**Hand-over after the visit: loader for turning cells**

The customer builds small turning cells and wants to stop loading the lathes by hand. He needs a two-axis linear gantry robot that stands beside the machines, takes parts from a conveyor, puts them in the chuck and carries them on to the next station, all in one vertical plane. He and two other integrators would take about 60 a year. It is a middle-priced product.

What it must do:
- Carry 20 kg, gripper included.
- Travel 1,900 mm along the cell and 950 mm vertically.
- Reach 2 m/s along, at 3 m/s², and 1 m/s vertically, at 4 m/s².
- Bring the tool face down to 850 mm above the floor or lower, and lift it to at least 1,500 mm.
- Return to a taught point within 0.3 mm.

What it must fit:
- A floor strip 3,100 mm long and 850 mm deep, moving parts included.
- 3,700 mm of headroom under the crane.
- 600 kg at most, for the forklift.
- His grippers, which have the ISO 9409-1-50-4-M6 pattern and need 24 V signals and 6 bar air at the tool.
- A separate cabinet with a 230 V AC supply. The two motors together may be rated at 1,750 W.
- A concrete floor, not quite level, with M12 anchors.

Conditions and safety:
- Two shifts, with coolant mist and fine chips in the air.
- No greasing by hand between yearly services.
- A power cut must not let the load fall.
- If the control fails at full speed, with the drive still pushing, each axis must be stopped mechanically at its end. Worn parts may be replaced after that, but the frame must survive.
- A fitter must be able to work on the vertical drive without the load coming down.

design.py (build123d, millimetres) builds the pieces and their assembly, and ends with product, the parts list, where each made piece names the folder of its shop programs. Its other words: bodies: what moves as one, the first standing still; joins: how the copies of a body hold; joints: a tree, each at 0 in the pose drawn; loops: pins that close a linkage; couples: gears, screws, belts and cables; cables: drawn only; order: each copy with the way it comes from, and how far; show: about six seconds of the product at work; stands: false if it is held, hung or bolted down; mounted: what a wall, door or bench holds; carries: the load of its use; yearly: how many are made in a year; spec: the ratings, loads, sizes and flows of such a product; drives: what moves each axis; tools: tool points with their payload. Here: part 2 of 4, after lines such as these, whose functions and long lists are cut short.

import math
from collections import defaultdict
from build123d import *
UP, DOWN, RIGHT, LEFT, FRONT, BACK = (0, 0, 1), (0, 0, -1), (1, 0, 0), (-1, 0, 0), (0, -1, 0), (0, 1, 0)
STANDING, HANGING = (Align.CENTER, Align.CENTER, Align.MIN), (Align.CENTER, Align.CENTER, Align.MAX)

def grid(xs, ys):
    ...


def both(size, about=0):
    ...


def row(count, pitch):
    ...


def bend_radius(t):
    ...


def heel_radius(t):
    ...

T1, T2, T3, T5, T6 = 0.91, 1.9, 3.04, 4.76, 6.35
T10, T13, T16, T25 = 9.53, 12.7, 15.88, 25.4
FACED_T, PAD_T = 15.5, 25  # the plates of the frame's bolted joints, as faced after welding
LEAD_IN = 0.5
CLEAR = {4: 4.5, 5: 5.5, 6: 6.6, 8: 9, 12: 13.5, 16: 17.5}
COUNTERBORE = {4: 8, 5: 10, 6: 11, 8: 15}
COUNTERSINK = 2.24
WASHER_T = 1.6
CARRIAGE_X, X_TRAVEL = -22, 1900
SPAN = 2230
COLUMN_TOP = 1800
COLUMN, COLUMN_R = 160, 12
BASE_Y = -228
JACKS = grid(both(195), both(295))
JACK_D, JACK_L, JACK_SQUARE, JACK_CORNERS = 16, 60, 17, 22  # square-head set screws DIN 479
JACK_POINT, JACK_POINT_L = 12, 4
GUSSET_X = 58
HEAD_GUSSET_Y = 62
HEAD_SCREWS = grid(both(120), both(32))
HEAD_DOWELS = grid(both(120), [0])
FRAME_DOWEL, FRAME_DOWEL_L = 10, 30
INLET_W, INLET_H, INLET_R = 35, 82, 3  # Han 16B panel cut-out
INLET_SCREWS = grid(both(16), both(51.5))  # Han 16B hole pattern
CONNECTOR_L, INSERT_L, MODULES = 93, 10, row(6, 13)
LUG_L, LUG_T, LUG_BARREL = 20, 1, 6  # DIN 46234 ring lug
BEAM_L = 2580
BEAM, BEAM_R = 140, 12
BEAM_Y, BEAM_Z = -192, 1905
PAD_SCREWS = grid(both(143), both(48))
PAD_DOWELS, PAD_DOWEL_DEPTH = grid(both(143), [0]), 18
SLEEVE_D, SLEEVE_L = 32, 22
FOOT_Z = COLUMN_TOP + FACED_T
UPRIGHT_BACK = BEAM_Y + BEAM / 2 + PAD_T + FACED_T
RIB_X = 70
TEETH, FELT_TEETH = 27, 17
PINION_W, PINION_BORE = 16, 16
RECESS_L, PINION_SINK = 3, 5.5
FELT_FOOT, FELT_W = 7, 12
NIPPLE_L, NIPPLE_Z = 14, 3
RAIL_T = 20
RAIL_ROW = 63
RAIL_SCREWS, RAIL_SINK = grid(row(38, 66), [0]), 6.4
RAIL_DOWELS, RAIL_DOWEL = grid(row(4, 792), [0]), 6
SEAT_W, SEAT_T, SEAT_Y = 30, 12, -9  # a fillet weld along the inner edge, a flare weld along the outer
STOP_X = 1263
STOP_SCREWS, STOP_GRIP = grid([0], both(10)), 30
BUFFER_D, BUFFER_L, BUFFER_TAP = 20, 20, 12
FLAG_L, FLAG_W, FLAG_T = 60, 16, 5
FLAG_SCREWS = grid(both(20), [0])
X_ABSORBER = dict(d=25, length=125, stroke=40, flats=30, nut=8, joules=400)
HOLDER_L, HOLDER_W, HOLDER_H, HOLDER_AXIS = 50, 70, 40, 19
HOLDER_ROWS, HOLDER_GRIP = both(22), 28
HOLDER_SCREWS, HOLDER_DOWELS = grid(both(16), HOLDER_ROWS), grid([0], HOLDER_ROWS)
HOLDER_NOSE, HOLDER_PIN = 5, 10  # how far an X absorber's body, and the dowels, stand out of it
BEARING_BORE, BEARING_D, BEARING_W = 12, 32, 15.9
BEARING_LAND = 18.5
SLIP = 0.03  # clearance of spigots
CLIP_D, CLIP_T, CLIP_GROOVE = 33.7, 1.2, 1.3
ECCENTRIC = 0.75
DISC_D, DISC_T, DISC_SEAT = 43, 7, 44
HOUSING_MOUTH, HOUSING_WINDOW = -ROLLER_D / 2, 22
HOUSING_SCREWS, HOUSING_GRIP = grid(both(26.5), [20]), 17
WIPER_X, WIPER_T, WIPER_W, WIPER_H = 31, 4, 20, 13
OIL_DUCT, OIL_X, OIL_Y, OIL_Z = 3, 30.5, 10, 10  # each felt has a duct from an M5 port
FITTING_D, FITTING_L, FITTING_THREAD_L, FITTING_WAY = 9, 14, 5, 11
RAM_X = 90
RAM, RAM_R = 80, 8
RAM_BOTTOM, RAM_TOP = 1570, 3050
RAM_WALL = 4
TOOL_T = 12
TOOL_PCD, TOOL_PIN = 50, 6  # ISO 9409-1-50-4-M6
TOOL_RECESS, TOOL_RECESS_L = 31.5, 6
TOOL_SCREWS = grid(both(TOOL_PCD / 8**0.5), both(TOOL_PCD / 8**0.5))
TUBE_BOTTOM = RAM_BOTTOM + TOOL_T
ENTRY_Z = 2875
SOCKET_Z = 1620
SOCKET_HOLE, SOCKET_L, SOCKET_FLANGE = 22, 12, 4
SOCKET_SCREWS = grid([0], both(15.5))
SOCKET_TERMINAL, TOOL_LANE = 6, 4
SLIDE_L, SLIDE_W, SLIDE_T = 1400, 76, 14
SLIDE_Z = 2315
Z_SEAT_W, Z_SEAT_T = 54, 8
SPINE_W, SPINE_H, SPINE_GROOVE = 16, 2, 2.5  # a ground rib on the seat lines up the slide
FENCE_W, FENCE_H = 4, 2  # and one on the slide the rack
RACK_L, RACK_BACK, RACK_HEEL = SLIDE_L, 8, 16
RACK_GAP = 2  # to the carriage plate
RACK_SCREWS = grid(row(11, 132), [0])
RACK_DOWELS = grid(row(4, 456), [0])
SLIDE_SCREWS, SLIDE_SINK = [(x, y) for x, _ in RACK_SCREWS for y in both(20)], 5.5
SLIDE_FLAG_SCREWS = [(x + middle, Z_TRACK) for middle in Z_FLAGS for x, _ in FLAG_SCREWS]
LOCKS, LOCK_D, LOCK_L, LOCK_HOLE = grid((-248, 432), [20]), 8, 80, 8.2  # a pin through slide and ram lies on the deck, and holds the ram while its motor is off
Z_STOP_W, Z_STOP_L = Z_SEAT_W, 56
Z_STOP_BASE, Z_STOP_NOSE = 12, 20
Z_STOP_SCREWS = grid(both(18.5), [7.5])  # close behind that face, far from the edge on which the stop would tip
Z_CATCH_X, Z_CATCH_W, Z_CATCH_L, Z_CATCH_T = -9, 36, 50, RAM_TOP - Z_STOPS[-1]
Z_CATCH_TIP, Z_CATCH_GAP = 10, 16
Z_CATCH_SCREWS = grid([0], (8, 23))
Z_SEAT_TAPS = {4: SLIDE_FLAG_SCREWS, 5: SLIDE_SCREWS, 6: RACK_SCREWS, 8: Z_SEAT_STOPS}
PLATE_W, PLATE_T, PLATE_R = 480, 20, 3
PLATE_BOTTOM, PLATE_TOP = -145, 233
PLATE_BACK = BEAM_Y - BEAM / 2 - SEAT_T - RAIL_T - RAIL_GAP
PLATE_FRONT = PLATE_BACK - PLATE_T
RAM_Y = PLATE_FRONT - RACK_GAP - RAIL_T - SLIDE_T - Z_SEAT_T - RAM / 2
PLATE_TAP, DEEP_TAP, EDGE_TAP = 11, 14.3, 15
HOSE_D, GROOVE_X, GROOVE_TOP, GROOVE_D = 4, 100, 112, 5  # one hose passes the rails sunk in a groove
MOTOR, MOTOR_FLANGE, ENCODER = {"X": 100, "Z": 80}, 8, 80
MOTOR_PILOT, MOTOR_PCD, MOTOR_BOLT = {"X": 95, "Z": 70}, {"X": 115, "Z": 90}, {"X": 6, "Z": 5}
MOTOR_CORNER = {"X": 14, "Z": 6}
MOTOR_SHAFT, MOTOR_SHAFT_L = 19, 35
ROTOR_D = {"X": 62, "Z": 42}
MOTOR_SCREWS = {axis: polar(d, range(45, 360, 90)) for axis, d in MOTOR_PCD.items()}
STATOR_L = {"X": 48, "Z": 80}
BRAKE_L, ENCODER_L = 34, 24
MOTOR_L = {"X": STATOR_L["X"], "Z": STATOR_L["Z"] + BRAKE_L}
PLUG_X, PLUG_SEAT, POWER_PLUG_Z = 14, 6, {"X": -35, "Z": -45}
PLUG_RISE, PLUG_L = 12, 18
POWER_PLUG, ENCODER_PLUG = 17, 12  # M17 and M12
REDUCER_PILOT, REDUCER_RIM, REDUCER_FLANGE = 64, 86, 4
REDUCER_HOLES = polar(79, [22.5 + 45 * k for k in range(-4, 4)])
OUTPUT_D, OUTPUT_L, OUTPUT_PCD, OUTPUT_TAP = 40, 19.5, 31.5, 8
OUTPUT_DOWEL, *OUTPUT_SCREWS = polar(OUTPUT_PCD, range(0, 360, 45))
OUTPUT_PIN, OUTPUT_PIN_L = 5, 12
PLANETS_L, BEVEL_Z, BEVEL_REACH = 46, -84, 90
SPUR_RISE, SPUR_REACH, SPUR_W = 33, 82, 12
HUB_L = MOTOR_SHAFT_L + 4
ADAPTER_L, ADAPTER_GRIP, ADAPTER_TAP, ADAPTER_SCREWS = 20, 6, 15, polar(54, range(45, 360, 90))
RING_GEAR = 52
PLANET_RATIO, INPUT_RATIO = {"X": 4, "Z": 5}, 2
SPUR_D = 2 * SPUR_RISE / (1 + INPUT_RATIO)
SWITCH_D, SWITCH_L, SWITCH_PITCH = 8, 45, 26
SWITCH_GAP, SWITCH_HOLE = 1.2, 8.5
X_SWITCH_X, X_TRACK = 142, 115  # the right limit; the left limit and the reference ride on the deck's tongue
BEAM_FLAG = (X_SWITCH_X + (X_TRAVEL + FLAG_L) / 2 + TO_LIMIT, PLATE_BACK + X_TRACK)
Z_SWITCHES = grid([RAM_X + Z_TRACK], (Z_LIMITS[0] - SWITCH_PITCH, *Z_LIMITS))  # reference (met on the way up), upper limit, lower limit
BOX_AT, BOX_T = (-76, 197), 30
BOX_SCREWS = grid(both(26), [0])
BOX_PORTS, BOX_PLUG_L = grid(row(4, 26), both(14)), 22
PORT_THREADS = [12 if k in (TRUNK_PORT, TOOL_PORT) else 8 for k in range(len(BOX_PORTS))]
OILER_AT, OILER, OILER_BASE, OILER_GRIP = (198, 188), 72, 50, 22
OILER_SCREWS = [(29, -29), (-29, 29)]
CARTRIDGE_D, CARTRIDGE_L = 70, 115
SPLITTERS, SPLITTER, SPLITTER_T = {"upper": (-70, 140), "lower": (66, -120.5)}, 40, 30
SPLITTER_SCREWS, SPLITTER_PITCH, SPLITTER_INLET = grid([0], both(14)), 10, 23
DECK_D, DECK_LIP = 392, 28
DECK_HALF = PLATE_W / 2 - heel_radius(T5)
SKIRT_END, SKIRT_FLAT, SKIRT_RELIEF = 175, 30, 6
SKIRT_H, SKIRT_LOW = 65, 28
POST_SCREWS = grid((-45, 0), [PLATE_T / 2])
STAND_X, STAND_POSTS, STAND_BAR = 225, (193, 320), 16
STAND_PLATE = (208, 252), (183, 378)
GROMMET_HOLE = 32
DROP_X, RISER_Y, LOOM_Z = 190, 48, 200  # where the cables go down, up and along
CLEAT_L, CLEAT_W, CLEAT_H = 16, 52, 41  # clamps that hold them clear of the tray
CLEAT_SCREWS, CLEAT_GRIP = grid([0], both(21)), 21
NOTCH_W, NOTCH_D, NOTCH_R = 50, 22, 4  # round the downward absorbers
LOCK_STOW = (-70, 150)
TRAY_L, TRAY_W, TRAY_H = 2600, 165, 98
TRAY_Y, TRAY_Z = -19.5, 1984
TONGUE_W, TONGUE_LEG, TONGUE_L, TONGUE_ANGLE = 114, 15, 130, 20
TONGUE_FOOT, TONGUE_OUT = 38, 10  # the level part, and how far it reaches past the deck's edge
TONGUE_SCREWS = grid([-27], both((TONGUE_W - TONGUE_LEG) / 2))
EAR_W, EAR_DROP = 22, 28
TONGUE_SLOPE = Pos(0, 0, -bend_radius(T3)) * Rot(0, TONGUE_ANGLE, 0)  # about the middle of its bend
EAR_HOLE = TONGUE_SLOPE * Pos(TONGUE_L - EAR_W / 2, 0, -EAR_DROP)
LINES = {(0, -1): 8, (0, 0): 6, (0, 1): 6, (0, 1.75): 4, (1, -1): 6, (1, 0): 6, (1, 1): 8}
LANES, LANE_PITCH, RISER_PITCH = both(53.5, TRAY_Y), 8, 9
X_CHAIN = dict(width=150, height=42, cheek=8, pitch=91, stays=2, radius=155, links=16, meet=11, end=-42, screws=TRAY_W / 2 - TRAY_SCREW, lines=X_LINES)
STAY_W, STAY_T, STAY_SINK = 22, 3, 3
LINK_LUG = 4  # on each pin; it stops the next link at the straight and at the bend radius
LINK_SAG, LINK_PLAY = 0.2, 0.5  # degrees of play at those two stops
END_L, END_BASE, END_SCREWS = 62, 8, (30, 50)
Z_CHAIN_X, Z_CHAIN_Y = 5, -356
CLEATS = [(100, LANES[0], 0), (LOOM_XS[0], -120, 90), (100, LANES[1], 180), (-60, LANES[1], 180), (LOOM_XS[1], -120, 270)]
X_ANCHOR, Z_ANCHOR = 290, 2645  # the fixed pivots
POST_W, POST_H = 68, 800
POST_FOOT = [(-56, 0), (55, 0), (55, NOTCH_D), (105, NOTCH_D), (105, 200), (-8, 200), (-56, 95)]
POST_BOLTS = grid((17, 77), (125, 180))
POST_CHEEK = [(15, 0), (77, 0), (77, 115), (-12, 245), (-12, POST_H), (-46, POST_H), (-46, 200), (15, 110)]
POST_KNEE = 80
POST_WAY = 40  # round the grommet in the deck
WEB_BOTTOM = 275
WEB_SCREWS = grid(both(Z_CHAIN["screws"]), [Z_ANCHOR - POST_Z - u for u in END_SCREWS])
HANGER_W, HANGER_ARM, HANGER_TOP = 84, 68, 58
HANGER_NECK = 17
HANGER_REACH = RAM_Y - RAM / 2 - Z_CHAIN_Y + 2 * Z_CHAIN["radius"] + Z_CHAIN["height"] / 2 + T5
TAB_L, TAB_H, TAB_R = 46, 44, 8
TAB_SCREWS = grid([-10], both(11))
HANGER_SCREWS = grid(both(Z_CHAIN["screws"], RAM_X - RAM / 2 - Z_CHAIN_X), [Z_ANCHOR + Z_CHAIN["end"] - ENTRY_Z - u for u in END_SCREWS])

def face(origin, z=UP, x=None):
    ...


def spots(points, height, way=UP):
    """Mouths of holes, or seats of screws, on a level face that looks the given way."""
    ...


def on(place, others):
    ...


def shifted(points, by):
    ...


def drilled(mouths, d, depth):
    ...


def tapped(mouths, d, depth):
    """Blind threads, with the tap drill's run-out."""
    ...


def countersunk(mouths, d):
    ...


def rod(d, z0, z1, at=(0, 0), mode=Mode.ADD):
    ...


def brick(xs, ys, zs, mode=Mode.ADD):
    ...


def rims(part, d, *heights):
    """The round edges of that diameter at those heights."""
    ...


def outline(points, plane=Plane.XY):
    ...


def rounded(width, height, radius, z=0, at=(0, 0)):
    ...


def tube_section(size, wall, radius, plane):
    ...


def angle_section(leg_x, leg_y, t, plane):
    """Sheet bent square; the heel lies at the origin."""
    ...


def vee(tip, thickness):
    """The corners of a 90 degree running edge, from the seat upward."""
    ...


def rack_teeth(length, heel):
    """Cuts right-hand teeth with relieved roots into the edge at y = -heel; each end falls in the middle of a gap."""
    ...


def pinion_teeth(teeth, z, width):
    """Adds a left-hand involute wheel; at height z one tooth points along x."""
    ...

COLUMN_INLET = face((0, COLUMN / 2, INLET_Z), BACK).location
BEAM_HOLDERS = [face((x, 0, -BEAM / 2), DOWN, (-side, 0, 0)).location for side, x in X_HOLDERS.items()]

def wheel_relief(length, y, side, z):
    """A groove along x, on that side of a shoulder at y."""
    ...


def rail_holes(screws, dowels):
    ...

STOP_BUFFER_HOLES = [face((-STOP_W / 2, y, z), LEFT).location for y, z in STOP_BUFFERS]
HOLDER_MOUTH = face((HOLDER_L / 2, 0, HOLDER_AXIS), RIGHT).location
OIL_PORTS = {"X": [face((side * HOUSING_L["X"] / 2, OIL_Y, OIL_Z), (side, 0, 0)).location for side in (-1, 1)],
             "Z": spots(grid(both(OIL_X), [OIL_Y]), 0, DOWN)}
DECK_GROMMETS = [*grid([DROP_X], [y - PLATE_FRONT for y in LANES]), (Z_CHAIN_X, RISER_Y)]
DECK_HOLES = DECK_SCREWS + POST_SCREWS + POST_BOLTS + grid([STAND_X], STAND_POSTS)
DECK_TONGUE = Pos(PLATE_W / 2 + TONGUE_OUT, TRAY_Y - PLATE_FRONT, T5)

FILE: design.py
DECK_CLEATS = [Pos(x, y - PLATE_FRONT, 0) * Rot(0, 0, turn) for x, y, turn in CLEATS]
DECK_TAPS = {4: [cleat * spot for cleat in DECK_CLEATS for spot in spots(CLEAT_SCREWS, T5)], 5: on(DECK_TONGUE, spots(TONGUE_SCREWS, 0))}


def deck_notch():
    return rounded(NOTCH_W, 2 * NOTCH_D, NOTCH_R, at=(RAM_X + Z_CATCH_X, 0))


def make_deck():
    with BuildPart() as part:
        # tapered skirts, which bear on the back of the carriage plate
        extrude(angle_section(3 * T5, SKIRT_H, T5, face((-PLATE_W / 2, PLATE_T, T5), BACK)), SKIRT_END - PLATE_T)
        taper = [(PLATE_T + SKIRT_FLAT, T5 - SKIRT_H), (SKIRT_END, T5 - SKIRT_H), (SKIRT_END, T5 - SKIRT_LOW)]
        extrude(outline(taper, Plane.YZ), -PLATE_W, mode=Mode.SUBTRACT)
        mirror(about=Plane.YZ)
        brick(both(DECK_HALF), (0, SKIRT_END + SKIRT_RELIEF), (0, T5))
        extrude(angle_section(DECK_D - SKIRT_END - SKIRT_RELIEF, DECK_LIP, T5, face((0, DECK_D, T5), RIGHT, FRONT)), PLATE_W / 2, both=True)
        drilled(spots(DECK_HOLES, T5), CLEAR[6], T5)
        drilled(spots(DECK_GROMMETS, T5), GROMMET_HOLE, T5)
        extrude(deck_notch(), T5, mode=Mode.SUBTRACT)
        drilled(spots([LOCK_STOW], T5), LOCK_HOLE, T5)
        for d, mouths in DECK_TAPS.items():
            drilled(mouths, d, T5)
    return part.part


EAR_FACES = [EAR_HOLE * face((0, side * (TONGUE_W / 2 + heel_radius(T3)), 0), (0, side, 0)).location for side in (-1, 1)]


def make_deck_tongue():
    """Two legs that are screwed onto the deck, a bar across their lower ends, and an ear for a switch at each end of the bar."""
    sheet, bar = (bend_radius(T3), heel_radius(T3)), TONGUE_L - EAR_W
    leg = (TONGUE_W / 2 - TONGUE_LEG, TONGUE_W / 2)
    with BuildPart() as slope:
        brick((0, bar), leg, sheet)
        extrude(angle_section(TONGUE_W / 2 + heel_radius(T3), EAR_DROP + heel_radius(T3), T3, face((bar, TONGUE_W / 2 + heel_radius(T3), heel_radius(T3)), RIGHT, FRONT)), EAR_W)
        with Locations(TONGUE_SLOPE.inverse() * EAR_FACES[1]):
            rod(EAR_W, -T3, 0)
            rod(SWITCH_HOLE, -T3, 0, mode=Mode.SUBTRACT)
    with BuildPart() as part:
        brick((-TONGUE_FOOT, 0), leg, (0, T3))
        revolve(part.faces().sort_by(Axis.X)[-1], Axis(TONGUE_SLOPE.position, BACK), TONGUE_ANGLE)
        add(TONGUE_SLOPE * slope.part)
        mirror(about=Plane.XZ)
        drilled(spots(TONGUE_SCREWS, T3), CLEAR[5], T3)
    return part.part


X_CHAIN_Z = TRAY_Z + T2 + X_CHAIN["height"] / 2
STAND_H = TRAY_Z + T2 + 2 * X_CHAIN["radius"] - T6 - BEAM_Z - PLATE_TOP - T5
STAND_SCREWS = grid([X_ANCHOR + X_CHAIN["end"] - CARRIAGE_X - u for u in END_SCREWS], both(X_CHAIN["screws"], TRAY_Y - PLATE_FRONT))


def make_stand_post():
    with BuildPart() as part:
        Box(STAND_BAR, STAND_BAR, STAND_H, align=STANDING)
        tapped(spots([(0, 0)], STAND_H) + spots([(0, 0)], 0, DOWN), 6, EDGE_TAP)
    return part.part


def make_stand_plate():
    with BuildPart() as part:
        brick(*STAND_PLATE, (0, T6))
        fillet(part.edges().filter_by(Axis.Z), 3)
        drilled(spots(grid([STAND_X], STAND_POSTS), T6), CLEAR[6], T6)
        countersunk(spots(grid([STAND_X], STAND_POSTS), T6), 6 * COUNTERSINK)
        drilled(spots(STAND_SCREWS, T6), CLEAR[5], T6)
    return part.part


def make_post_foot():
    with BuildPart() as part:
        extrude(outline(POST_FOOT), T6)
        fillet(part.edges().filter_by(Axis.Z), 5)
        drilled(spots(POST_SCREWS + POST_BOLTS, T6), CLEAR[6], T6)
        drilled(spots([(Z_CHAIN_X, RISER_Y)], T6), POST_WAY, T6)
    return part.part


def make_post_cheek():
    with BuildPart() as part:
        extrude(outline(POST_CHEEK), T5)
        fillet(part.edges().filter_by(Axis.Z).filter_by_position(Axis.Y, 1, POST_H - 1), POST_KNEE)
    return part.part


def make_post_web():
    with BuildPart() as part:
        brick(both(POST_W / 2), (WEB_BOTTOM, POST_H), (0, T3))
        drilled(spots(WEB_SCREWS, T3), CLEAR[5], T3)
    return part.part


# ---------------------------------------------------------------- ram
RAM_ENTRY = face((-RAM / 2, 0, ENTRY_Z - TUBE_BOTTOM), LEFT).location
RAM_HANGER_HOLES = [face((x, -RAM / 2, ENTRY_Z - TUBE_BOTTOM + z), FRONT).location for x, z in TAB_SCREWS]
RAM_SOCKET = face((RAM / 2, 0, SOCKET_Z - TUBE_BOTTOM), RIGHT).location
RAM_SEAT = face((0, RAM / 2, SLIDE_Z - TUBE_BOTTOM), BACK, UP).location


def make_ram():
    with BuildPart() as part:
        extrude(tube_section(RAM, RAM_WALL, RAM_R, Plane.XY), RAM_TOP - TUBE_BOTTOM)
        drilled([RAM_ENTRY], GROMMET_HOLE, RAM_WALL)
        drilled(RAM_HANGER_HOLES, 6, RAM_WALL)
        drilled([RAM_SOCKET], SOCKET_HOLE, RAM_WALL)
        drilled(on(RAM_SOCKET, spots(SOCKET_SCREWS, 0)), 4, RAM_WALL)
        drilled(on(RAM_SEAT, spots(LOCKS, 0)), CLEAR[LOCK_D], RAM_WALL)
        # room for the drills, taps and screw tips that pass through the slide seat
        for d, points in (*Z_SEAT_TAPS.items(), (RAIL_DOWEL, RACK_DOWELS)):
            drilled(on(RAM_SEAT, spots(points, 0)), CLEAR[d], RAM_WALL)
    return part.part


def make_slide_seat():
    top = Z_SEAT_T + SPINE_H
    with BuildPart() as part:
        brick((TUBE_BOTTOM - SLIDE_Z, RAM_TOP - SLIDE_Z), both(Z_SEAT_W / 2), (0, Z_SEAT_T))
        brick(both(SLIDE_L / 2), both(SPINE_W / 2), (0, top))
        for side in (-1, 1):
            wheel_relief(2 * (RAM_TOP - TUBE_BOTTOM), side * SPINE_W / 2, side, Z_SEAT_T)
        for d, points in Z_SEAT_TAPS.items():
            drilled(spots(points, top), d, top)
        drilled(spots(RACK_DOWELS, top), RAIL_DOWEL, top)
        drilled(spots(LOCKS, top), CLEAR[LOCK_D], top)
    return part.part


def make_tool_plate():
    """Tool face to ISO 9409-1-50-4-M6."""
    with BuildPart() as part:
        extrude(rounded(RAM, RAM, RAM_R), TOOL_T)
        drilled(spots([(0, 0)], TOOL_T), TOOL_RECESS, TOOL_RECESS_L)
        chamfer(rims(part, TOOL_RECESS, TOOL_T), LEAD_IN)
        drilled(spots(TOOL_SCREWS, TOOL_T), 6, TOOL_T)
        drilled(spots([(TOOL_PCD / 2, 0)], TOOL_T), TOOL_PIN, TOOL_T)
    return part.part


def make_z_slide():
    half = SLIDE_L / 2
    with BuildPart() as part:
        extrude(outline(vee(SLIDE_W / 2, SLIDE_T) + vee(-SLIDE_W / 2, SLIDE_T)[::-1], Plane.YZ), half, both=True)
        brick(both(half), (RACK_BACK, RACK_BACK + FENCE_W), (SLIDE_T, SLIDE_T + FENCE_H))
        wheel_relief(SLIDE_L, RACK_BACK, -1, SLIDE_T)
        brick(both(half), both((SPINE_W + SLIP) / 2), (0, SPINE_GROOVE), Mode.SUBTRACT)
        drilled(spots(LOCKS, SLIDE_T), LOCK_HOLE, SLIDE_T)
        drilled(spots(SLIDE_SCREWS, SLIDE_T), CLEAR[5], SLIDE_T)
        drilled(spots(SLIDE_SCREWS, SLIDE_T), COUNTERBORE[5], SLIDE_SINK)
        drilled(spots(RACK_SCREWS, SLIDE_T), CLEAR[6], SLIDE_T)
        drilled(spots(RACK_DOWELS, SLIDE_T), RAIL_DOWEL, SLIDE_T)
        drilled(spots(SLIDE_FLAG_SCREWS, SLIDE_T), CLEAR[4], SLIDE_T)
    return part.part


def make_z_rack():
    with BuildPart() as part:
        brick(both(RACK_L / 2), (-RACK_HEEL, RACK_BACK), (0, RAIL_T))
        rail_holes(RACK_SCREWS, RACK_DOWELS)
        rack_teeth(RACK_L, RACK_HEEL)
    return part.part


Z_STOP_HOLES = [face((x, Z_STOP_BASE, T25 - back), BACK).location for x, back in Z_STOP_SCREWS]
Z_CATCH_HOLES = [face((x, Z_STOP_BASE, back), BACK).location for x, back in Z_CATCH_SCREWS]
Z_CATCH_SIDE = [(0, 0), (Z_CATCH_L, 0), (Z_CATCH_L, Z_CATCH_TIP), (Z_STOP_BASE, Z_CATCH_T), (0, Z_CATCH_T)]


def make_z_stop():
    with BuildPart() as part:
        brick(both(Z_STOP_W / 2), (0, Z_STOP_BASE), (0, T25))
        brick(both(Z_STOP_NOSE / 2), (0, Z_STOP_L), (0, T25))
        drilled(Z_STOP_HOLES, CLEAR[8], Z_STOP_BASE)
        fillet(part.edges().filter_by(Axis.Z).group_by(Axis.Y)[-1], 8)
        fillet(part.edges().filter_by(Axis.Z).group_by(Axis.Y)[1].sort_by(Axis.X)[1:3], 1.5)
    return part.part


def make_z_catch():
    """A wedge over the rack's end that keeps the ram from dropping out of its rollers; each cheek meets an absorber."""
    with BuildPart() as part:
        extrude(outline(Z_CATCH_SIDE, Plane.YZ), Z_CATCH_W / 2, both=True)
        brick(both(Z_CATCH_GAP / 2), (Z_STOP_BASE, Z_CATCH_L), (0, Z_CATCH_T), Mode.SUBTRACT)
        drilled(Z_CATCH_HOLES, CLEAR[8], Z_STOP_BASE)
    return part.part


HANGER_TAB_HOLES = [face((HANGER_REACH - T5, -RAM / 2 - x, z), LEFT).location for x, z in TAB_SCREWS]


def make_chain_hanger():
    """The plate along y carries the Z chain's end; the arm runs along x to a tab that lies on the ram's front."""
    with BuildPart() as part:
        extrude(angle_section(HANGER_REACH - HANGER_NECK, HANGER_W, T5, Plane.XY), HANGER_ARM / 2, both=True)
        brick((0, T5), (HANGER_NECK, HANGER_W), both(HANGER_TOP))
        extrude(angle_section(HANGER_NECK, TAB_L, T5, face((HANGER_REACH, T5, 0), UP, LEFT)), TAB_H / 2, both=True)
        fillet(part.edges().filter_by(Axis.X).group_by(Axis.Y)[0], TAB_R)
        drilled(HANGER_TAB_HOLES, CLEAR[6], T5)
        drilled([face((T5, y, z), RIGHT).location for y, z in HANGER_SCREWS], CLEAR[5], T5)
    return part.part


# ---------------------------------------------------------------- bought parts
def hexagon(flats, z):
    with BuildSketch(Plane.XY.offset(z)) as sketch:
        RegularPolygon(flats / 2, 6, major_radius=False)
    return sketch.sketch


def make_cap_screw(d, length):
    head, key = {4: (7, 3), 5: (8.5, 4), 6: (10, 5), 8: (13, 6), 12: (18, 10), 16: (24, 14)}[d]
    with BuildPart() as part:
        rod(head, 0, d)
        chamfer(rims(part, head, d), d / 10)
        rod(d, -length, 0)
        extrude(hexagon(key, d), -0.55 * d, mode=Mode.SUBTRACT)
    return part.part


def make_levelling_screw():
    with BuildPart() as part:
        Box(JACK_SQUARE, JACK_SQUARE, JACK_D, align=STANDING)
        Cylinder(JACK_CORNERS / 2, JACK_D, align=STANDING, mode=Mode.INTERSECT)
        chamfer(part.edges().group_by(Axis.Z)[-1], 1)
        rod(JACK_D, JACK_POINT_L - JACK_L, 0)
        rod(JACK_POINT, -JACK_L, 0)
    return part.part


def make_button_screw(d, length):
    head, height, key = {4: (7.6, 2.2, 2.5), 5: (9.5, 2.75, 3), 6: (10.5, 3.3, 4)}[d]
    with BuildPart() as part:
        rod(head, 0, height)
        fillet(rims(part, head, height), 0.8 * height)
        rod(d, -length, 0)
        extrude(hexagon(key, height), -0.6 * height, mode=Mode.SUBTRACT)
    return part.part


def make_countersunk_screw(d, length):
    with BuildPart() as part:
        Cone(d / 2, d * COUNTERSINK / 2, d * (COUNTERSINK - 1) / 2, align=HANGING)
        rod(d, -length, 0)
        extrude(hexagon({4: 2.5, 6: 4, 8: 5}[d], 0), -0.44 * d, mode=Mode.SUBTRACT)
    return part.part


def make_nut(d, flats, height):
    with BuildPart() as part:
        extrude(hexagon(flats, 0), height)
        rod(d, 0, height, mode=Mode.SUBTRACT)
    return part.part


def make_ring(bore, d, t):
    with BuildPart() as part:
        rod(d, 0, t)
        rod(bore, 0, t, mode=Mode.SUBTRACT)
    return part.part


def make_dowel(d, length):
    with BuildPart() as part:
        rod(d, 0, length)
        chamfer(rims(part, d, 0, length), d / 10)
    return part.part


def make_spring_pin(d, length):
    with BuildPart() as part:
        add(make_dowel(d, length))
        rod(0.6 * d, 0, length, mode=Mode.SUBTRACT)
    return part.part


def make_bearing_outer_ring():
    with BuildPart() as part:
        add(make_ring(BEARING_LAND + 0.1, BEARING_D, BEARING_W))
        chamfer(rims(part, BEARING_D, 0, BEARING_W), 0.6)
        drilled(spots([(0, 0)], BEARING_W) + spots([(0, 0)], 0, DOWN), 27, 0.5)
    return part.part


def make_bearing_inner_ring():
    with BuildPart() as part:
        add(make_ring(BEARING_BORE, BEARING_LAND, BEARING_W))
        chamfer(rims(part, BEARING_BORE, 0, BEARING_W), 0.6)
    return part.part


def make_circlip():
    with BuildPart() as part:
        add(make_ring(28, CLIP_D, CLIP_T))
        brick((0, CLIP_D), both(4), (0, CLIP_T), Mode.SUBTRACT)
    return part.part


# The motor's seat on each reducer; z points along the motor's shaft
INPUTS = {"X": Pos(0, SPUR_RISE, -SPUR_REACH), "Z": face((-BEVEL_REACH, 0, BEVEL_Z), RIGHT, FRONT).location}


def make_reducer_housing(axis):
    body = REDUCER_PILOT - SLIP
    with BuildPart() as part:
        rod(body, 0, 13.5)
        chamfer(rims(part, body, 13.5), 1)
        rod(REDUCER_RIM, -REDUCER_FLANGE, 0)
        if axis == "X":
            extrude(rounded(REDUCER_PILOT, REDUCER_PILOT, 6, -REDUCER_FLANGE), REDUCER_FLANGE + ADAPTER_L - SPUR_REACH)
            extrude(rounded(REDUCER_PILOT, REDUCER_PILOT + SPUR_RISE, 6, ADAPTER_L - SPUR_REACH, (0, SPUR_RISE / 2)), HUB_L + SPUR_W + 6 - ADAPTER_L)
            with Locations(INPUTS[axis]):
                rod(28.1, ADAPTER_L, HUB_L + SPUR_W + 1, mode=Mode.SUBTRACT)
            rod(INPUT_RATIO * SPUR_D + 4, HUB_L - SPUR_REACH, -26, mode=Mode.SUBTRACT)
        else:
            rod(body, -PLANETS_L, 0)
            extrude(rounded(REDUCER_PILOT, REDUCER_PILOT, 6, BEVEL_Z), -PLANETS_L - BEVEL_Z, both=True)
            with Locations(INPUTS[axis]):
                rod(body - 1, ADAPTER_L, BEVEL_REACH)
                rod(42, ADAPTER_L, 40, mode=Mode.SUBTRACT)
                rod(20.1, ADAPTER_L, BEVEL_REACH, mode=Mode.SUBTRACT)
            rod(56, *both(20, BEVEL_Z), mode=Mode.SUBTRACT)
            rod(20.1, BEVEL_Z, -26, mode=Mode.SUBTRACT)
        # ring gear, bearing, seal lip
        for d, bottom, top in ((RING_GEAR, -26, -8), (56, -8, 11), (OUTPUT_D + 0.2, 11, 13.5)):
            rod(d, bottom, top, mode=Mode.SUBTRACT)
        drilled(spots(REDUCER_HOLES, 0), CLEAR[4], REDUCER_FLANGE)
        drilled(on(INPUTS[axis], spots(ADAPTER_SCREWS, ADAPTER_L, DOWN)), 4, 8)
    return part.part


def make_motor_adapter(axis):
    """Goes on once the reducer is screwed down; the clamp hub is tightened through the port in its side."""
    with BuildPart() as part:
        extrude(rounded(MOTOR[axis], MOTOR[axis], MOTOR_CORNER[axis]), ADAPTER_L)
        rod(MOTOR_PILOT[axis], 0, 4, mode=Mode.SUBTRACT)
        rod(42, 0, ADAPTER_L, mode=Mode.SUBTRACT)
        drilled([face((0, MOTOR[axis] / 2, 12), BACK).location], 8, MOTOR[axis] / 2)
        drilled(spots(ADAPTER_SCREWS, 0, DOWN), CLEAR[4], ADAPTER_L)
        drilled(spots(ADAPTER_SCREWS, 0, DOWN), COUNTERBORE[4], ADAPTER_L - ADAPTER_GRIP)
        drilled(spots(MOTOR_SCREWS[axis], 0, DOWN), MOTOR_BOLT[axis], ADAPTER_TAP)
    return part.part

def make_planet_carrier(axis):
    """Output flange, carrier and three planets, drawn at their pitch circles."""
    sun = RING_GEAR / (PLANET_RATIO[axis] - 1)
    with BuildPart() as part:
        rod(RING_GEAR - 2, -13, -8.5)
        rod(OUTPUT_D - 0.01, -13, OUTPUT_L)
        chamfer(rims(part, OUTPUT_D - 0.01, OUTPUT_L), LEAD_IN)
        with PolarLocations((RING_GEAR + sun) / 4, 3):
            rod(8, -14, -13)
            rod((RING_GEAR - sun) / 2 - 0.6, -24, -14)
        drilled(spots([(0, 0)], OUTPUT_L), 20, 4)
        drilled(spots(OUTPUT_SCREWS, OUTPUT_L), 5, OUTPUT_TAP)
        drilled(spots([OUTPUT_DOWEL], OUTPUT_L), OUTPUT_PIN, OUTPUT_PIN_L / 2)
    return part.part


def clamp_hub(axis):
    with Locations(INPUTS[axis]):
        rod(40, 6, 18)
        rod(28, 6, HUB_L)
        rod(MOTOR_SHAFT, 6, MOTOR_SHAFT_L + 1, mode=Mode.SUBTRACT)


def make_sun(axis):
    """On X it carries the spur wheel, on Z the bevel wheel, each drawn at its pitch face."""
    with BuildPart() as part:
        rod(RING_GEAR / (PLANET_RATIO[axis] - 1), -28, -14)
        if axis == "X":
            rod(INPUT_RATIO * SPUR_D - 0.6, HUB_L - SPUR_REACH + 1, -28)
        else:
            rod(20, BEVEL_Z + 12, -27)
            with Locations((0, 0, BEVEL_Z + 8.3)):
                Cone(16, 24, 4, align=STANDING)
                rod(48, 4, 10)
    return part.part


def make_spur_pinion():
    with BuildPart() as part:
        clamp_hub("X")
        with Locations(INPUTS["X"]):
            rod(SPUR_D, HUB_L, HUB_L + SPUR_W)
    return part.part


def make_bevel_pinion():
    with BuildPart() as part:
        clamp_hub("Z")
        with Locations(INPUTS["Z"]):
            rod(20, MOTOR_SHAFT_L + 2, BEVEL_REACH - 24)
            with Locations((0, 0, BEVEL_REACH - 24)):
                Cone(12, 8, 8, align=STANDING)
    return part.part


POWER_SOCKETS = {axis: face((PLUG_X, size / 2 + PLUG_SEAT, POWER_PLUG_Z[axis]), BACK, UP).location for axis, size in MOTOR.items()}
ENCODER_SOCKET = face((-PLUG_X, ENCODER / 2 + PLUG_SEAT, -ENCODER_L / 2), BACK, UP).location


def motor_body(size, length):
    with BuildSketch() as sketch:
        Rectangle(size, size)
        chamfer(sketch.vertices(), 0.3 * size)
        fillet(sketch.vertices(), 0.15 * size)
    extrude(sketch.sketch, -length)


def motor_socket(place, d):
    with Locations(place):
        rod(d + 6, -12, 0)
    drilled([place], d, 8)


def make_stator(axis):
    with BuildPart() as part:
        motor_body(MOTOR[axis], STATOR_L[axis])
        extrude(rounded(MOTOR[axis], MOTOR[axis], MOTOR_CORNER[axis]), -MOTOR_FLANGE)
        rod(MOTOR_PILOT[axis] - SLIP, 0, 3)
        motor_socket(POWER_SOCKETS[axis], POWER_PLUG)
        rod(ROTOR_D[axis] + 1, 10 - STATOR_L[axis], -12, mode=Mode.SUBTRACT)
        rod(MOTOR_SHAFT + 0.1, -STATOR_L[axis], 3, mode=Mode.SUBTRACT)
        drilled(spots(MOTOR_SCREWS[axis], 0), MOTOR_BOLT[axis] + 1, MOTOR_FLANGE)
    return part.part


def make_rotor(axis):
    with BuildPart() as part:
        rod(MOTOR_SHAFT, -MOTOR_L[axis] - 8, MOTOR_SHAFT_L)
        rod(ROTOR_D[axis], 12 - STATOR_L[axis], -14)
        rod(36, -MOTOR_L[axis] - 8, -MOTOR_L[axis] - 6)  # code disc
        if axis == "Z":
            rod(56, -STATOR_L[axis] - 7, -STATOR_L[axis] - 3)  # brake disc
    return part.part


def make_brake():
    with BuildPart() as part:
        motor_body(MOTOR["Z"], BRAKE_L)
        rod(58, -7.2, -2.8, mode=Mode.SUBTRACT)
        rod(MOTOR_SHAFT + 2, -BRAKE_L, 0, mode=Mode.SUBTRACT)
    return part.part


def make_encoder():
    with BuildPart() as part:
        motor_body(ENCODER, ENCODER_L)
        chamfer(part.edges().group_by(Axis.Z)[0], 2.5)
        motor_socket(ENCODER_SOCKET, ENCODER_PLUG)
        rod(44, -12, 0, mode=Mode.SUBTRACT)
    return part.part


def make_motor_plug(d):
    """A keyed angle plug; its cable leaves along x."""
    with BuildPart() as part:
        rod(d, -7, 0)
        rod(d + 5, 0, PLUG_RISE + 8)
        fillet(rims(part, d + 5, PLUG_RISE + 8), 1)
        with Locations(face((0, 0, PLUG_RISE), RIGHT)):
            rod(13, 0, PLUG_L)
    return part.part


def make_pinion():
    """Centred on the reducer's output flange, ISO 9409-1-31.5, and driven by its screws and pin."""
    with BuildPart() as part:
        pinion_teeth(TEETH, 0, PINION_W)
        rod(PINION_BORE, 0, PINION_W, mode=Mode.SUBTRACT)
        rod(OUTPUT_D, 0, RECESS_L, mode=Mode.SUBTRACT)
        Cone(OUTPUT_D / 2 + LEAD_IN, OUTPUT_D / 2, LEAD_IN, align=STANDING, mode=Mode.SUBTRACT)
        drilled(spots(OUTPUT_SCREWS, PINION_W), CLEAR[5], PINION_W)
        drilled(spots(OUTPUT_SCREWS, PINION_W), COUNTERBORE[5], PINION_SINK)
        drilled(spots([OUTPUT_DOWEL], PINION_W), OUTPUT_PIN, PINION_W)
    return part.part


def make_felt_pinion():
    with BuildPart() as part:
        pinion_teeth(FELT_TEETH, FELT_FOOT, FELT_W)
        rod(12.1, FELT_FOOT, FELT_FOOT + FELT_W, mode=Mode.SUBTRACT)
    return part.part


def make_felt_axle():
    with BuildPart() as part:
        rod(6, -8, 0)
        extrude(hexagon(17, 0), FELT_FOOT - 0.2)
        rod(12, 0, FELT_FOOT + FELT_W + 2)
        rod(16, FELT_FOOT + FELT_W + 0.2, FELT_FOOT + FELT_W + 2)
        with Locations(face((0, 0, NIPPLE_Z), RIGHT)):
            rod(5, 0, NIPPLE_L)
    return part.part


LONG_AXLE, AXLE_TAIL = PLATE_T - T10, T10 + 6


def make_long_felt_axle():
    """Reaches through the carriage plate, and takes its oil through the stud."""
    with BuildPart() as part:
        rod(5, -AXLE_TAIL, 0)
        rod(6, -T10, 0)
        extrude(hexagon(17, 0), LONG_AXLE + FELT_FOOT - 0.2)
        rod(12, 0, LONG_AXLE + FELT_FOOT + FELT_W + 2)
        rod(16, LONG_AXLE + FELT_FOOT + FELT_W + 0.2, LONG_AXLE + FELT_FOOT + FELT_W + 2)
    return part.part


def make_lubricator():
    """Hangs below z = 0, as do the other parts on the plate's back."""
    with BuildPart() as part:
        extrude(rounded(OILER, OILER, 2), -OILER_BASE)
        rod(CARTRIDGE_D, -OILER_BASE - CARTRIDGE_L, 0)
        fillet(rims(part, CARTRIDGE_D, -OILER_BASE - CARTRIDGE_L), 8)
        drilled(spots(OILER_SCREWS, 0), CLEAR[5], OILER_BASE)
        drilled(spots(OILER_SCREWS, -OILER_BASE, DOWN), COUNTERBORE[5], OILER_BASE - OILER_GRIP)
    return part.part


def make_distributor():
    """Three places for outlets on each side, of which four in all are used, and the inlet on the right."""
    with BuildPart() as part:
        extrude(rounded(SPLITTER, SPLITTER, 2), -SPLITTER_T)
        drilled([face((side * SPLITTER / 2, y, -OIL_Z), (side, 0, 0)).location for side, y in grid((-1, 1), row(3, SPLITTER_PITCH))], HOSE_D + 0.2, 8)
        drilled([face((SPLITTER / 2, -SPLITTER_PITCH, -SPLITTER_INLET), RIGHT).location], HOSE_D + 0.2, 8)
        drilled(spots(SPLITTER_SCREWS, 0), CLEAR[5], SPLITTER_T)
        drilled(spots(SPLITTER_SCREWS, -SPLITTER_T, DOWN), COUNTERBORE[5], SPLITTER_T - OILER_GRIP)
    return part.part


def make_oil_fitting():
    with BuildPart() as part:
        rod(FITTING_D, 0, FITTING_L)
        rod(5, -FITTING_THREAD_L, 0)
        extrude(hexagon(2.5, -FITTING_THREAD_L), FITTING_L, mode=Mode.SUBTRACT)
        drilled(spots([(0, 0)], FITTING_L), HOSE_D + 0.2, 10)
    return part.part


def make_absorber(size):
    """Its rod stands out along z; at the end of the stroke the body's face is the fixed stop."""
    with BuildPart() as part:
        rod(size["d"], -size["length"], 0)
        chamfer(rims(part, size["d"], -size["length"], 0), 1)
        rod(round(size["d"] / 3), 0, size["stroke"])
    return part.part


def make_absorber_nut(size):
    return make_nut(size["d"], size["flats"], size["nut"])


def make_lock_pin():
    with BuildPart() as part:
        rod(LOCK_D, -LOCK_L, 0)
        chamfer(rims(part, LOCK_D, -LOCK_L), 1)
        extrude(rounded(36, LOCK_D, 3, at=(13, 0)), LOCK_D)
    return part.part


def make_cable_cleat():
    """Split across its holes, and hung under the deck at z = 0."""
    with BuildPart() as part:
        extrude(rounded(CLEAT_L, CLEAT_W, 3), -CLEAT_H)
        for (bundle, slot), d in LINES.items():
            if bundle == 0:
                drilled([face((CLEAT_L / 2, slot * LANE_PITCH, LOOM_Z - PLATE_TOP), RIGHT).location], d, CLEAT_L)
        drilled(spots(CLEAT_SCREWS, 0), CLEAR[4], CLEAT_H)
        drilled(spots(CLEAT_SCREWS, -CLEAT_H, DOWN), COUNTERBORE[4], CLEAT_H - CLEAT_GRIP)
    return part.part


BOX_SOCKETS = list(zip(spots(BOX_PORTS, -BOX_T, DOWN), PORT_THREADS))


def make_signal_box():
    with BuildPart() as part:
        extrude(rounded(106, 56, 5), -BOX_T)
        for mouth, d in BOX_SOCKETS:
            drilled([mouth], d, 8)
        drilled(spots(BOX_SCREWS, 0), CLEAR[5], BOX_T)
        drilled(spots(BOX_SCREWS, -BOX_T, DOWN), COUNTERBORE[5], BOX_T - OILER_GRIP)
    return part.part


def make_signal_plug(d):
    with BuildPart() as part:
        rod(d, -7, BOX_PLUG_L)
        rod(d + 3, 0, 14)
    return part.part


def make_switch():
    with BuildPart() as part:
        rod(SWITCH_D, 0, SWITCH_L)
    return part.part


def make_base_connector():
    with BuildPart() as part:
        extrude(rounded(43, 113, 4), 4)
        extrude(rounded(43, CONNECTOR_L, 6), 29)
        extrude(rounded(35, 83, 3, 29), -10, mode=Mode.SUBTRACT)
        extrude(rounded(INLET_W - 1, INLET_H - 2, INLET_R), -INSERT_L)
        drilled(spots(grid([0], MODULES), 19), 9, 8)
        drilled(spots(INLET_SCREWS, 4), CLEAR[4], 4)
    return part.part


def make_tool_socket():
    """Wired outside the ram, on the slack of its lines, then pushed in and screwed down."""
    with BuildPart() as part:
        rod(40, 0, SOCKET_FLANGE)
        chamfer(rims(part, 40, SOCKET_FLANGE), LEAD_IN)
        rod(SOCKET_HOLE - 0.4, -SOCKET_L, 0)
        drilled(spots(grid(both(TOOL_LANE), [0]), -SOCKET_L, DOWN), 6.2, SOCKET_TERMINAL)
        drilled(spots(grid(both(5), [0]), SOCKET_FLANGE), 8, 8)
        drilled(spots(SOCKET_SCREWS, SOCKET_FLANGE), CLEAR[4], SOCKET_FLANGE)
    return part.part


def make_buffer():
    with BuildPart() as part:
        rod(BUFFER_D, 0, BUFFER_L)
        fillet(rims(part, BUFFER_D, BUFFER_L), 3)
        rod(6, -10, 0)
    return part.part


def make_grommet():
    with BuildPart() as part:
        rod(GROMMET_HOLE, 0, T5)
        rod(GROMMET_HOLE + 4, -2, 0)
        rod(GROMMET_HOLE + 4, T5, T5 + 2)
        rod(GROMMET_HOLE - 5, -2, T5 + 2, mode=Mode.SUBTRACT)
    return part.part


def make_bush(d, t, ways):
    """A split rubber bush with a collar, which hangs in its hole below z = 0."""
    with BuildPart() as part:
        rod(d, -t, 0)
        rod(d + 4, 0, 2)
        for x, y, bore in ways:
            rod(bore, -t, 2, (x, y), Mode.SUBTRACT)
    return part.part


def make_earth_lug():
    with BuildPart() as part:
        add(make_ring(6.5, 11, LUG_T))
        brick((4, LUG_L - 8), both(2.5), (0, LUG_T))
        with Locations(face((0, 0, LUG_BARREL / 2), RIGHT)):
            rod(LUG_BARREL - 0.4, LUG_L - 10, LUG_L)
    return part.part


def make_tube_plug(size, wall, radius):
    with BuildPart() as part:
        extrude(rounded(size - 2 * wall, size - 2 * wall, radius - wall), -20)
        extrude(rounded(size - 2 * wall - 5, size - 2 * wall - 5, 2), -20, mode=Mode.SUBTRACT)
        extrude(rounded(size - 3, size - 3, radius - 1.5), 2.5)
    return part.part


def link_swing(chain):
    return 2 * math.degrees(math.asin(chain["pitch"] / 2 / chain["radius"])) + LINK_PLAY


def chain_cheeks(chain, start, end, eye, pin):
    """A link's two cheeks from start to end; its pin snaps into the eye of the next link."""
    height, half = chain["height"], chain["cheek"] / 2
    inside = Plane.XZ.offset(chain["width"] / 2 - chain["cheek"])
    with BuildSketch(inside) as cheek:
        with Locations(((start + end) / 2, 0)):
            Rectangle(end - start, height)
        with Locations([(x, 0) for x, joint in ((start, eye), (end, pin)) if joint]):
            Circle(height / 2)
    extrude(cheek.sketch, chain["cheek"])
    for x, way, joint, plane in ((start, 1, eye, inside), (end, -1, pin, inside.offset(half - 0.1))):
        if joint:
            with BuildSketch(plane) as lap:
                with Locations((x + way * height / 6, 0)):
                    Rectangle(height / 3, height)
                with Locations((x, 0)):
                    Circle(height / 2 + 0.3)
                    Circle(height / 4, mode=Mode.SUBTRACT)
            extrude(lap.sketch, half + 0.1, mode=Mode.SUBTRACT)
    lug, between = 0.4 * height, inside.offset(half - 0.1)
    if pin:
        extrude(outline([(end, -LINK_LUG / 2), (end + lug, -LINK_LUG / 2), (end + lug, LINK_LUG / 2), (end, LINK_LUG / 2)], between), half / 2)
    if eye:
        drilled([face((start, -chain["width"] / 2, 0), FRONT).location], height / 2 + 0.2, chain["cheek"])
        swing = link_swing(chain)
        notch = [Vector(x, y).rotate(Axis.Z, -turn) for x, y, turn in ((0, LINK_LUG / 2, -LINK_SAG), (lug + 0.5, LINK_LUG / 2, -LINK_SAG), (lug + 0.7, 0, swing / 2),
                                                                       (lug + 0.5, -LINK_LUG / 2, swing), (0, -LINK_LUG / 2, swing))]
        extrude(outline([(start + corner.X, corner.Y) for corner in notch], between), half / 2 + 0.3, mode=Mode.SUBTRACT)
    mirror(about=Plane.XZ)


def make_chain_link(chain):
    with BuildPart() as part:
        chain_cheeks(chain, 0, chain["pitch"], eye=True, pin=True)
        inside = chain["width"] / 2 - chain["cheek"]
        stays = grid(row(chain["stays"], chain["pitch"] / chain["stays"]), both((chain["height"] - STAY_T) / 2 - STAY_SINK))
        for x, z in shifted(stays, (chain["pitch"] / 2, 0)):
            brick(both(STAY_W / 2 - 3.5, x + 2), both(inside), both(STAY_T / 2, z))
            brick(both(STAY_W / 2, x), both(inside - 0.5), both(STAY_T / 2, z))
    return part.part


def end_screws(chain, way, side, lift=0):
    """The threaded inserts of an end link, which reaches along x that way and has its base on that side."""
    return spots(grid([way * u for u in END_SCREWS], both(chain["screws"])), side * (chain["height"] / 2 + lift), (0, 0, side))


def make_chain_end(chain, way, side):
    with BuildPart() as part:
        chain_cheeks(chain, *sorted((0, way * END_L)), eye=way > 0, pin=way < 0)
        brick(sorted((way * 23, way * END_L)), both(chain["width"] / 2 - chain["cheek"]), both(END_BASE / 2, side * (chain["height"] - END_BASE) / 2))
        drilled(end_screws(chain, way, side), 5, END_BASE)
        # the cheeks taper off, and a clamp bar between the screws relieves the cables
        rim, clamp = chain["height"] / 2, way * sum(END_SCREWS) / 2
        extrude(outline([(way * 23, -side * rim), (way * END_L, -side * rim), (way * END_L, side * rim / 3)], Plane.XZ), chain["width"], both=True, mode=Mode.SUBTRACT)
        brick(both(4, clamp), both(chain["width"] / 2 - chain["cheek"]), sorted((side * rim, -side * rim / 3)))
        for lane, d in chain["lines"]:
            drilled([face((clamp + 4, lane, 0), RIGHT).location], d, 8)
    return part.part


# ---------------------------------------------------------------- places, joins and order of assembly
places, bodies, joins, joints, loops, couples = defaultdict(list), defaultdict(list), [], [], [], []


def fit(piece, body, *where):
    """Places copies of a piece on a body, and gives their names."""
    names = [f"{piece}-{len(places[piece]) + k + 1}" for k in range(len(where))]
    places[piece] += where
    bodies[body] += names
    return names


def place_of(copy):
    piece, _, number = copy.rpartition("-")
    return places[piece][int(number) - 1]


def at(origin, z=UP, x=None):
    return face(origin, z, x).location


def point(place, local=(0, 0, 0)):
    return [round(v, 4) for v in (place * Pos(local)).position]


def way_of(place, local=UP):
    return [round(v, 6) for v in (place * Pos(local)).position - place.position]


def put(copies, way=None, travel=70, **more):
    """A step of assembly; the copies come in along their own z unless a way is given."""
    return {"put": copies, "from": list(way or way_of(place_of(copies[0]))), "travel": travel, **more}


def group(name, steps, way, travel, **more):
    return [{"group": name, "steps": steps}, put(["@" + name], way, travel, **more)]


def join(kind, copies, others):
    joins.extend([a, b, kind] for a in copies for b in others)


def hinge(name, parent, place, axis=BACK, **more):
    joints.append({"name": name, "type": "hinge", "on": parent, "moves": name, "at": point(place), "axis": list(axis), **more})


def stand_column(name, x, piece):
    """A welded column with its levelling screws, and the angle bracket on its head. All seams are MAG fillets."""
    base_at, head_at = Pos(x, BASE_Y, 0), Pos(x, 0, COLUMN_TOP)
    base, tube, head = fit("Base plate", "frame", base_at), fit(piece, "frame", Pos(x, 0, T16)), fit("Head plate", "frame", head_at)
    gussets = fit("Foot gusset", "frame", *[at((u + T13 / 2, -COLUMN / 2, T16), LEFT, FRONT) for u in both(GUSSET_X, x)])
    knees = fit("Head gusset", "frame", *[head_at * Rot(0, 0, turn) * at((COLUMN / 2, y - T10 / 2, 0), BACK) for turn in (0, 180) for y in both(HEAD_GUSSET_Y)])
    foot, upright = fit("Bracket foot", "frame", Pos(x, 0, FOOT_Z)), fit("Bracket upright", "frame", at((x, UPRIGHT_BACK, BEAM_Z), FRONT))
    ribs = fit("Bracket rib", "frame", *[at((u - T10 / 2, UPRIGHT_BACK, FOOT_Z + FACED_T), RIGHT) for u in both(RIB_X, x)])
    for copies, others in ((tube, base + head), (gussets, base + tube), (knees, head + tube), (upright, foot), (ribs, foot + upright)):
        join("weld", copies, others)
    return [*group(f"{name} column", [put(base), put(tube), put(head), put(gussets, FRONT), put(knees, DOWN)], UP, 100),
            put(fit("Levelling screw", "frame", *on(base_at, spots(JACKS, JACK_L)))),
            put(fit("Dowel 10x30", "frame", *on(head_at, spots(HEAD_DOWELS, 0)))),
            *group(f"{name} bracket", [put(foot), put(upright), put(ribs, UP)], UP, 60),
            put(fit("Screw M12x30", "frame", *on(head_at, spots(HEAD_SCREWS, 0, DOWN))), path=[[0, 0, -120], [0, 250, 0]])]


def mount_beam():
    """Each rail is clamped to its shoulder and screwed down; then the seat is drilled through its pin holes."""
    middle = Pos(0, BEAM_Y, BEAM_Z)
    beam = fit("Beam", "frame", middle)
    pads_at = [at((x, BEAM_Y + BEAM / 2, BEAM_Z), BACK) for x in both(SPAN / 2)]
    seats_at = [middle * at((0, -BEAM / 2, side * RAIL_ROW), FRONT, (side, 0, 0)) for side in (1, -1)]
    pads, seats = fit("Beam pad", "frame", *pads_at), fit("Rail seat", "frame", *seats_at)
    plugs = fit("Beam plug", "frame", middle * at((-BEAM_L / 2, 0, 0), LEFT), middle * at((BEAM_L / 2, 0, 0), RIGHT))
    join("weld", pads + seats, beam)
    join("press", plugs, beam)
    steps = [*group("beam", [put(beam), put(pads), put(seats)], FRONT, 100), put(plugs[:1]), put(plugs[1:])]
    for pad in pads_at:
        steps += [put(fit("Dowel 10x30", "frame", *on(pad, spots(PAD_DOWELS, PAD_T + FACED_T - FRAME_DOWEL_L)))),
                  put(fit("Bolt sleeve", "frame", *on(pad, spots(PAD_SCREWS, PAD_T + FACED_T)))),
                  put(fit("Screw M16x60", "frame", *on(pad, spots(PAD_SCREWS, PAD_T + FACED_T + SLEEVE_L))))]
    for piece, seat in zip(("Vee rack", "Vee rail"), seats_at):
        steps += [put(fit(piece, "frame", seat * Pos(0, 0, SEAT_T))),
                  put(fit("Screw M6x20", "frame", *on(seat, spots(RAIL_SCREWS, SEAT_T + RAIL_T - RAIL_SINK)))),
                  put(fit("Spring pin 6x28", "frame", *on(seat, spots(RAIL_DOWELS, 3))))]
    return steps + mount_flags("frame", "Countersunk screw M4x12", [Pos(*BEAM_FLAG, BEAM_Z + BEAM / 2)])


def mount_flags(body, screw, where):
    return [put(fit("Flag", body, *where)), put(fit(screw, body, *[flag * spot for flag in where for spot in spots(FLAG_SCREWS, FLAG_T)]))]


def mount_holder(place):
    """A screwed and dowelled holder, with its absorber."""
    holder, mouth, length = fit("Absorber holder", "frame", place), place * HOLDER_MOUTH, X_ABSORBER["length"]
    dowels = fit("Dowel 10x30", "frame", *on(place, spots(HOLDER_DOWELS, -HOLDER_PIN)))
    join("press", dowels, holder)
    return [put(holder), put(fit("Screw M8x40", "frame", *on(place, spots(HOLDER_SCREWS, HOLDER_GRIP)))), put(dowels),
            put(fit("X absorber", "frame", mouth * Pos(0, 0, HOLDER_NOSE)), travel=length),
            put(fit("Absorber nut M25", "frame", mouth * at((0, 0, -HOLDER_L), DOWN)), travel=length - HOLDER_NOSE - HOLDER_L + 5)]


def mount_x_stops():
    """The absorbers under the beam take an overrun; the buffered blocks on its front meet the carriage in the last 9 of their stroke."""
    steps = [step for holder in BEAM_HOLDERS for step in mount_holder(Pos(0, BEAM_Y, BEAM_Z) * holder)]
    for side in (-1, 1):
        stop = at((side * STOP_X, BEAM_Y - BEAM / 2, BEAM_Z), FRONT, (side, 0, 0))
        steps += [put(fit("X stop", "frame", stop)), put(fit("Screw M8x40", "frame", *on(stop, spots(STOP_SCREWS, STOP_GRIP)))),
                  put(fit("Buffer", "frame", *on(stop, STOP_BUFFER_HOLES)))]
    return steps


CARRIAGE = at((CARRIAGE_X, PLATE_BACK, BEAM_Z), FRONT)
DECK = Pos(CARRIAGE_X, PLATE_FRONT, BEAM_Z + PLATE_TOP)
RAM_TUBE = Pos(CARRIAGE_X + RAM_X, RAM_Y, TUBE_BOTTOM)
INLET = Pos(-SPAN / 2, 0, T16) * COLUMN_INLET


FITTINGS = {}


def mount_roller(axis, number, stud_at, standoff, rail, port):
    """A vee roller on its eccentric stud, clamped through the plate, and the wiper housing over it.
    The pair on the side of the teeth is set first, for squareness and tooth play; the other pair then gives the preload."""
    name, wheel, out, into = f"{axis} roller {number}", stud_at * Pos(ECCENTRIC, 0, standoff), way_of(stud_at), way_of(stud_at, DOWN)
    low, high, disc = wheel * Pos(0, 0, -BEARING_W / 2), wheel * Pos(0, 0, BEARING_W / 2), stud_at * at((0, 0, DISC_T - PLATE_T), DOWN)
    roller, outer = fit("Vee roller", name, wheel), fit("Bearing outer ring", name, low)
    stud, inner = fit(f"{axis} stud", "carriage", stud_at), fit("Bearing inner ring", "carriage", low)
    housing = fit(f"{axis} roller housing", "carriage", stud_at)
    wipers = fit("Wiper", "carriage", *[stud_at * at((x - WIPER_T / 2, HOUSING_MOUTH, standoff), RIGHT) for x in both(WIPER_X)])
    FITTINGS[axis, number] = stud_at * OIL_PORTS[axis][port]
    for copies, others in ((outer, roller), (wipers, housing)):
        join("press", copies, others)
    hinge(name, "carriage", wheel)
    couples.append({"follows": name, "drive": axis, "between": [roller[0], rail], "friction": True})
    return [*group(name, [put(roller), put(outer + inner), put(fit("Circlip", name, high)), put(stud, into), put(fit("Small washer M10", "carriage", high)),
                          put(fit("Roller nut", "carriage", high * Pos(0, 0, WASHER_T)))], out, 60),
            put(fit("Clamp disc", "carriage", disc)), put(fit("Countersunk screw M8x20", "carriage", disc * Pos(0, 0, DISC_T))),
            *group(f"{name} housing", [put(housing), put(wipers, way_of(stud_at, FRONT)), put(fit("Oil fitting", "carriage", FITTINGS[axis, number]))], out, 60),
            put(fit("Screw M4x25", "carriage", *on(stud_at, spots(HOUSING_SCREWS, HOUSING_GRIP))))]


TONGUE = DECK * DECK_TONGUE
TONGUE_SWITCH_TIPS = [TONGUE * ear * at((0, 0, (TRAY_W - TONGUE_W) / 2 - heel_radius(T3) - T2 - FLAG_T - SWITCH_GAP), DOWN) for ear in EAR_FACES]
X_SWITCH_TIP = Pos(CARRIAGE_X + X_SWITCH_X, PLATE_BACK + X_TRACK, BEAM_Z + BEAM / 2 + FLAG_T + SWITCH_GAP)
Z_SWITCH_TIPS = on(CARRIAGE, spots(Z_SWITCHES, PLATE_T + RACK_GAP + RAIL_T - FLAG_T - SWITCH_GAP, DOWN))
PORTS = on(CARRIAGE * Pos(BOX_AT), spots(BOX_PORTS, -BOX_T, DOWN))
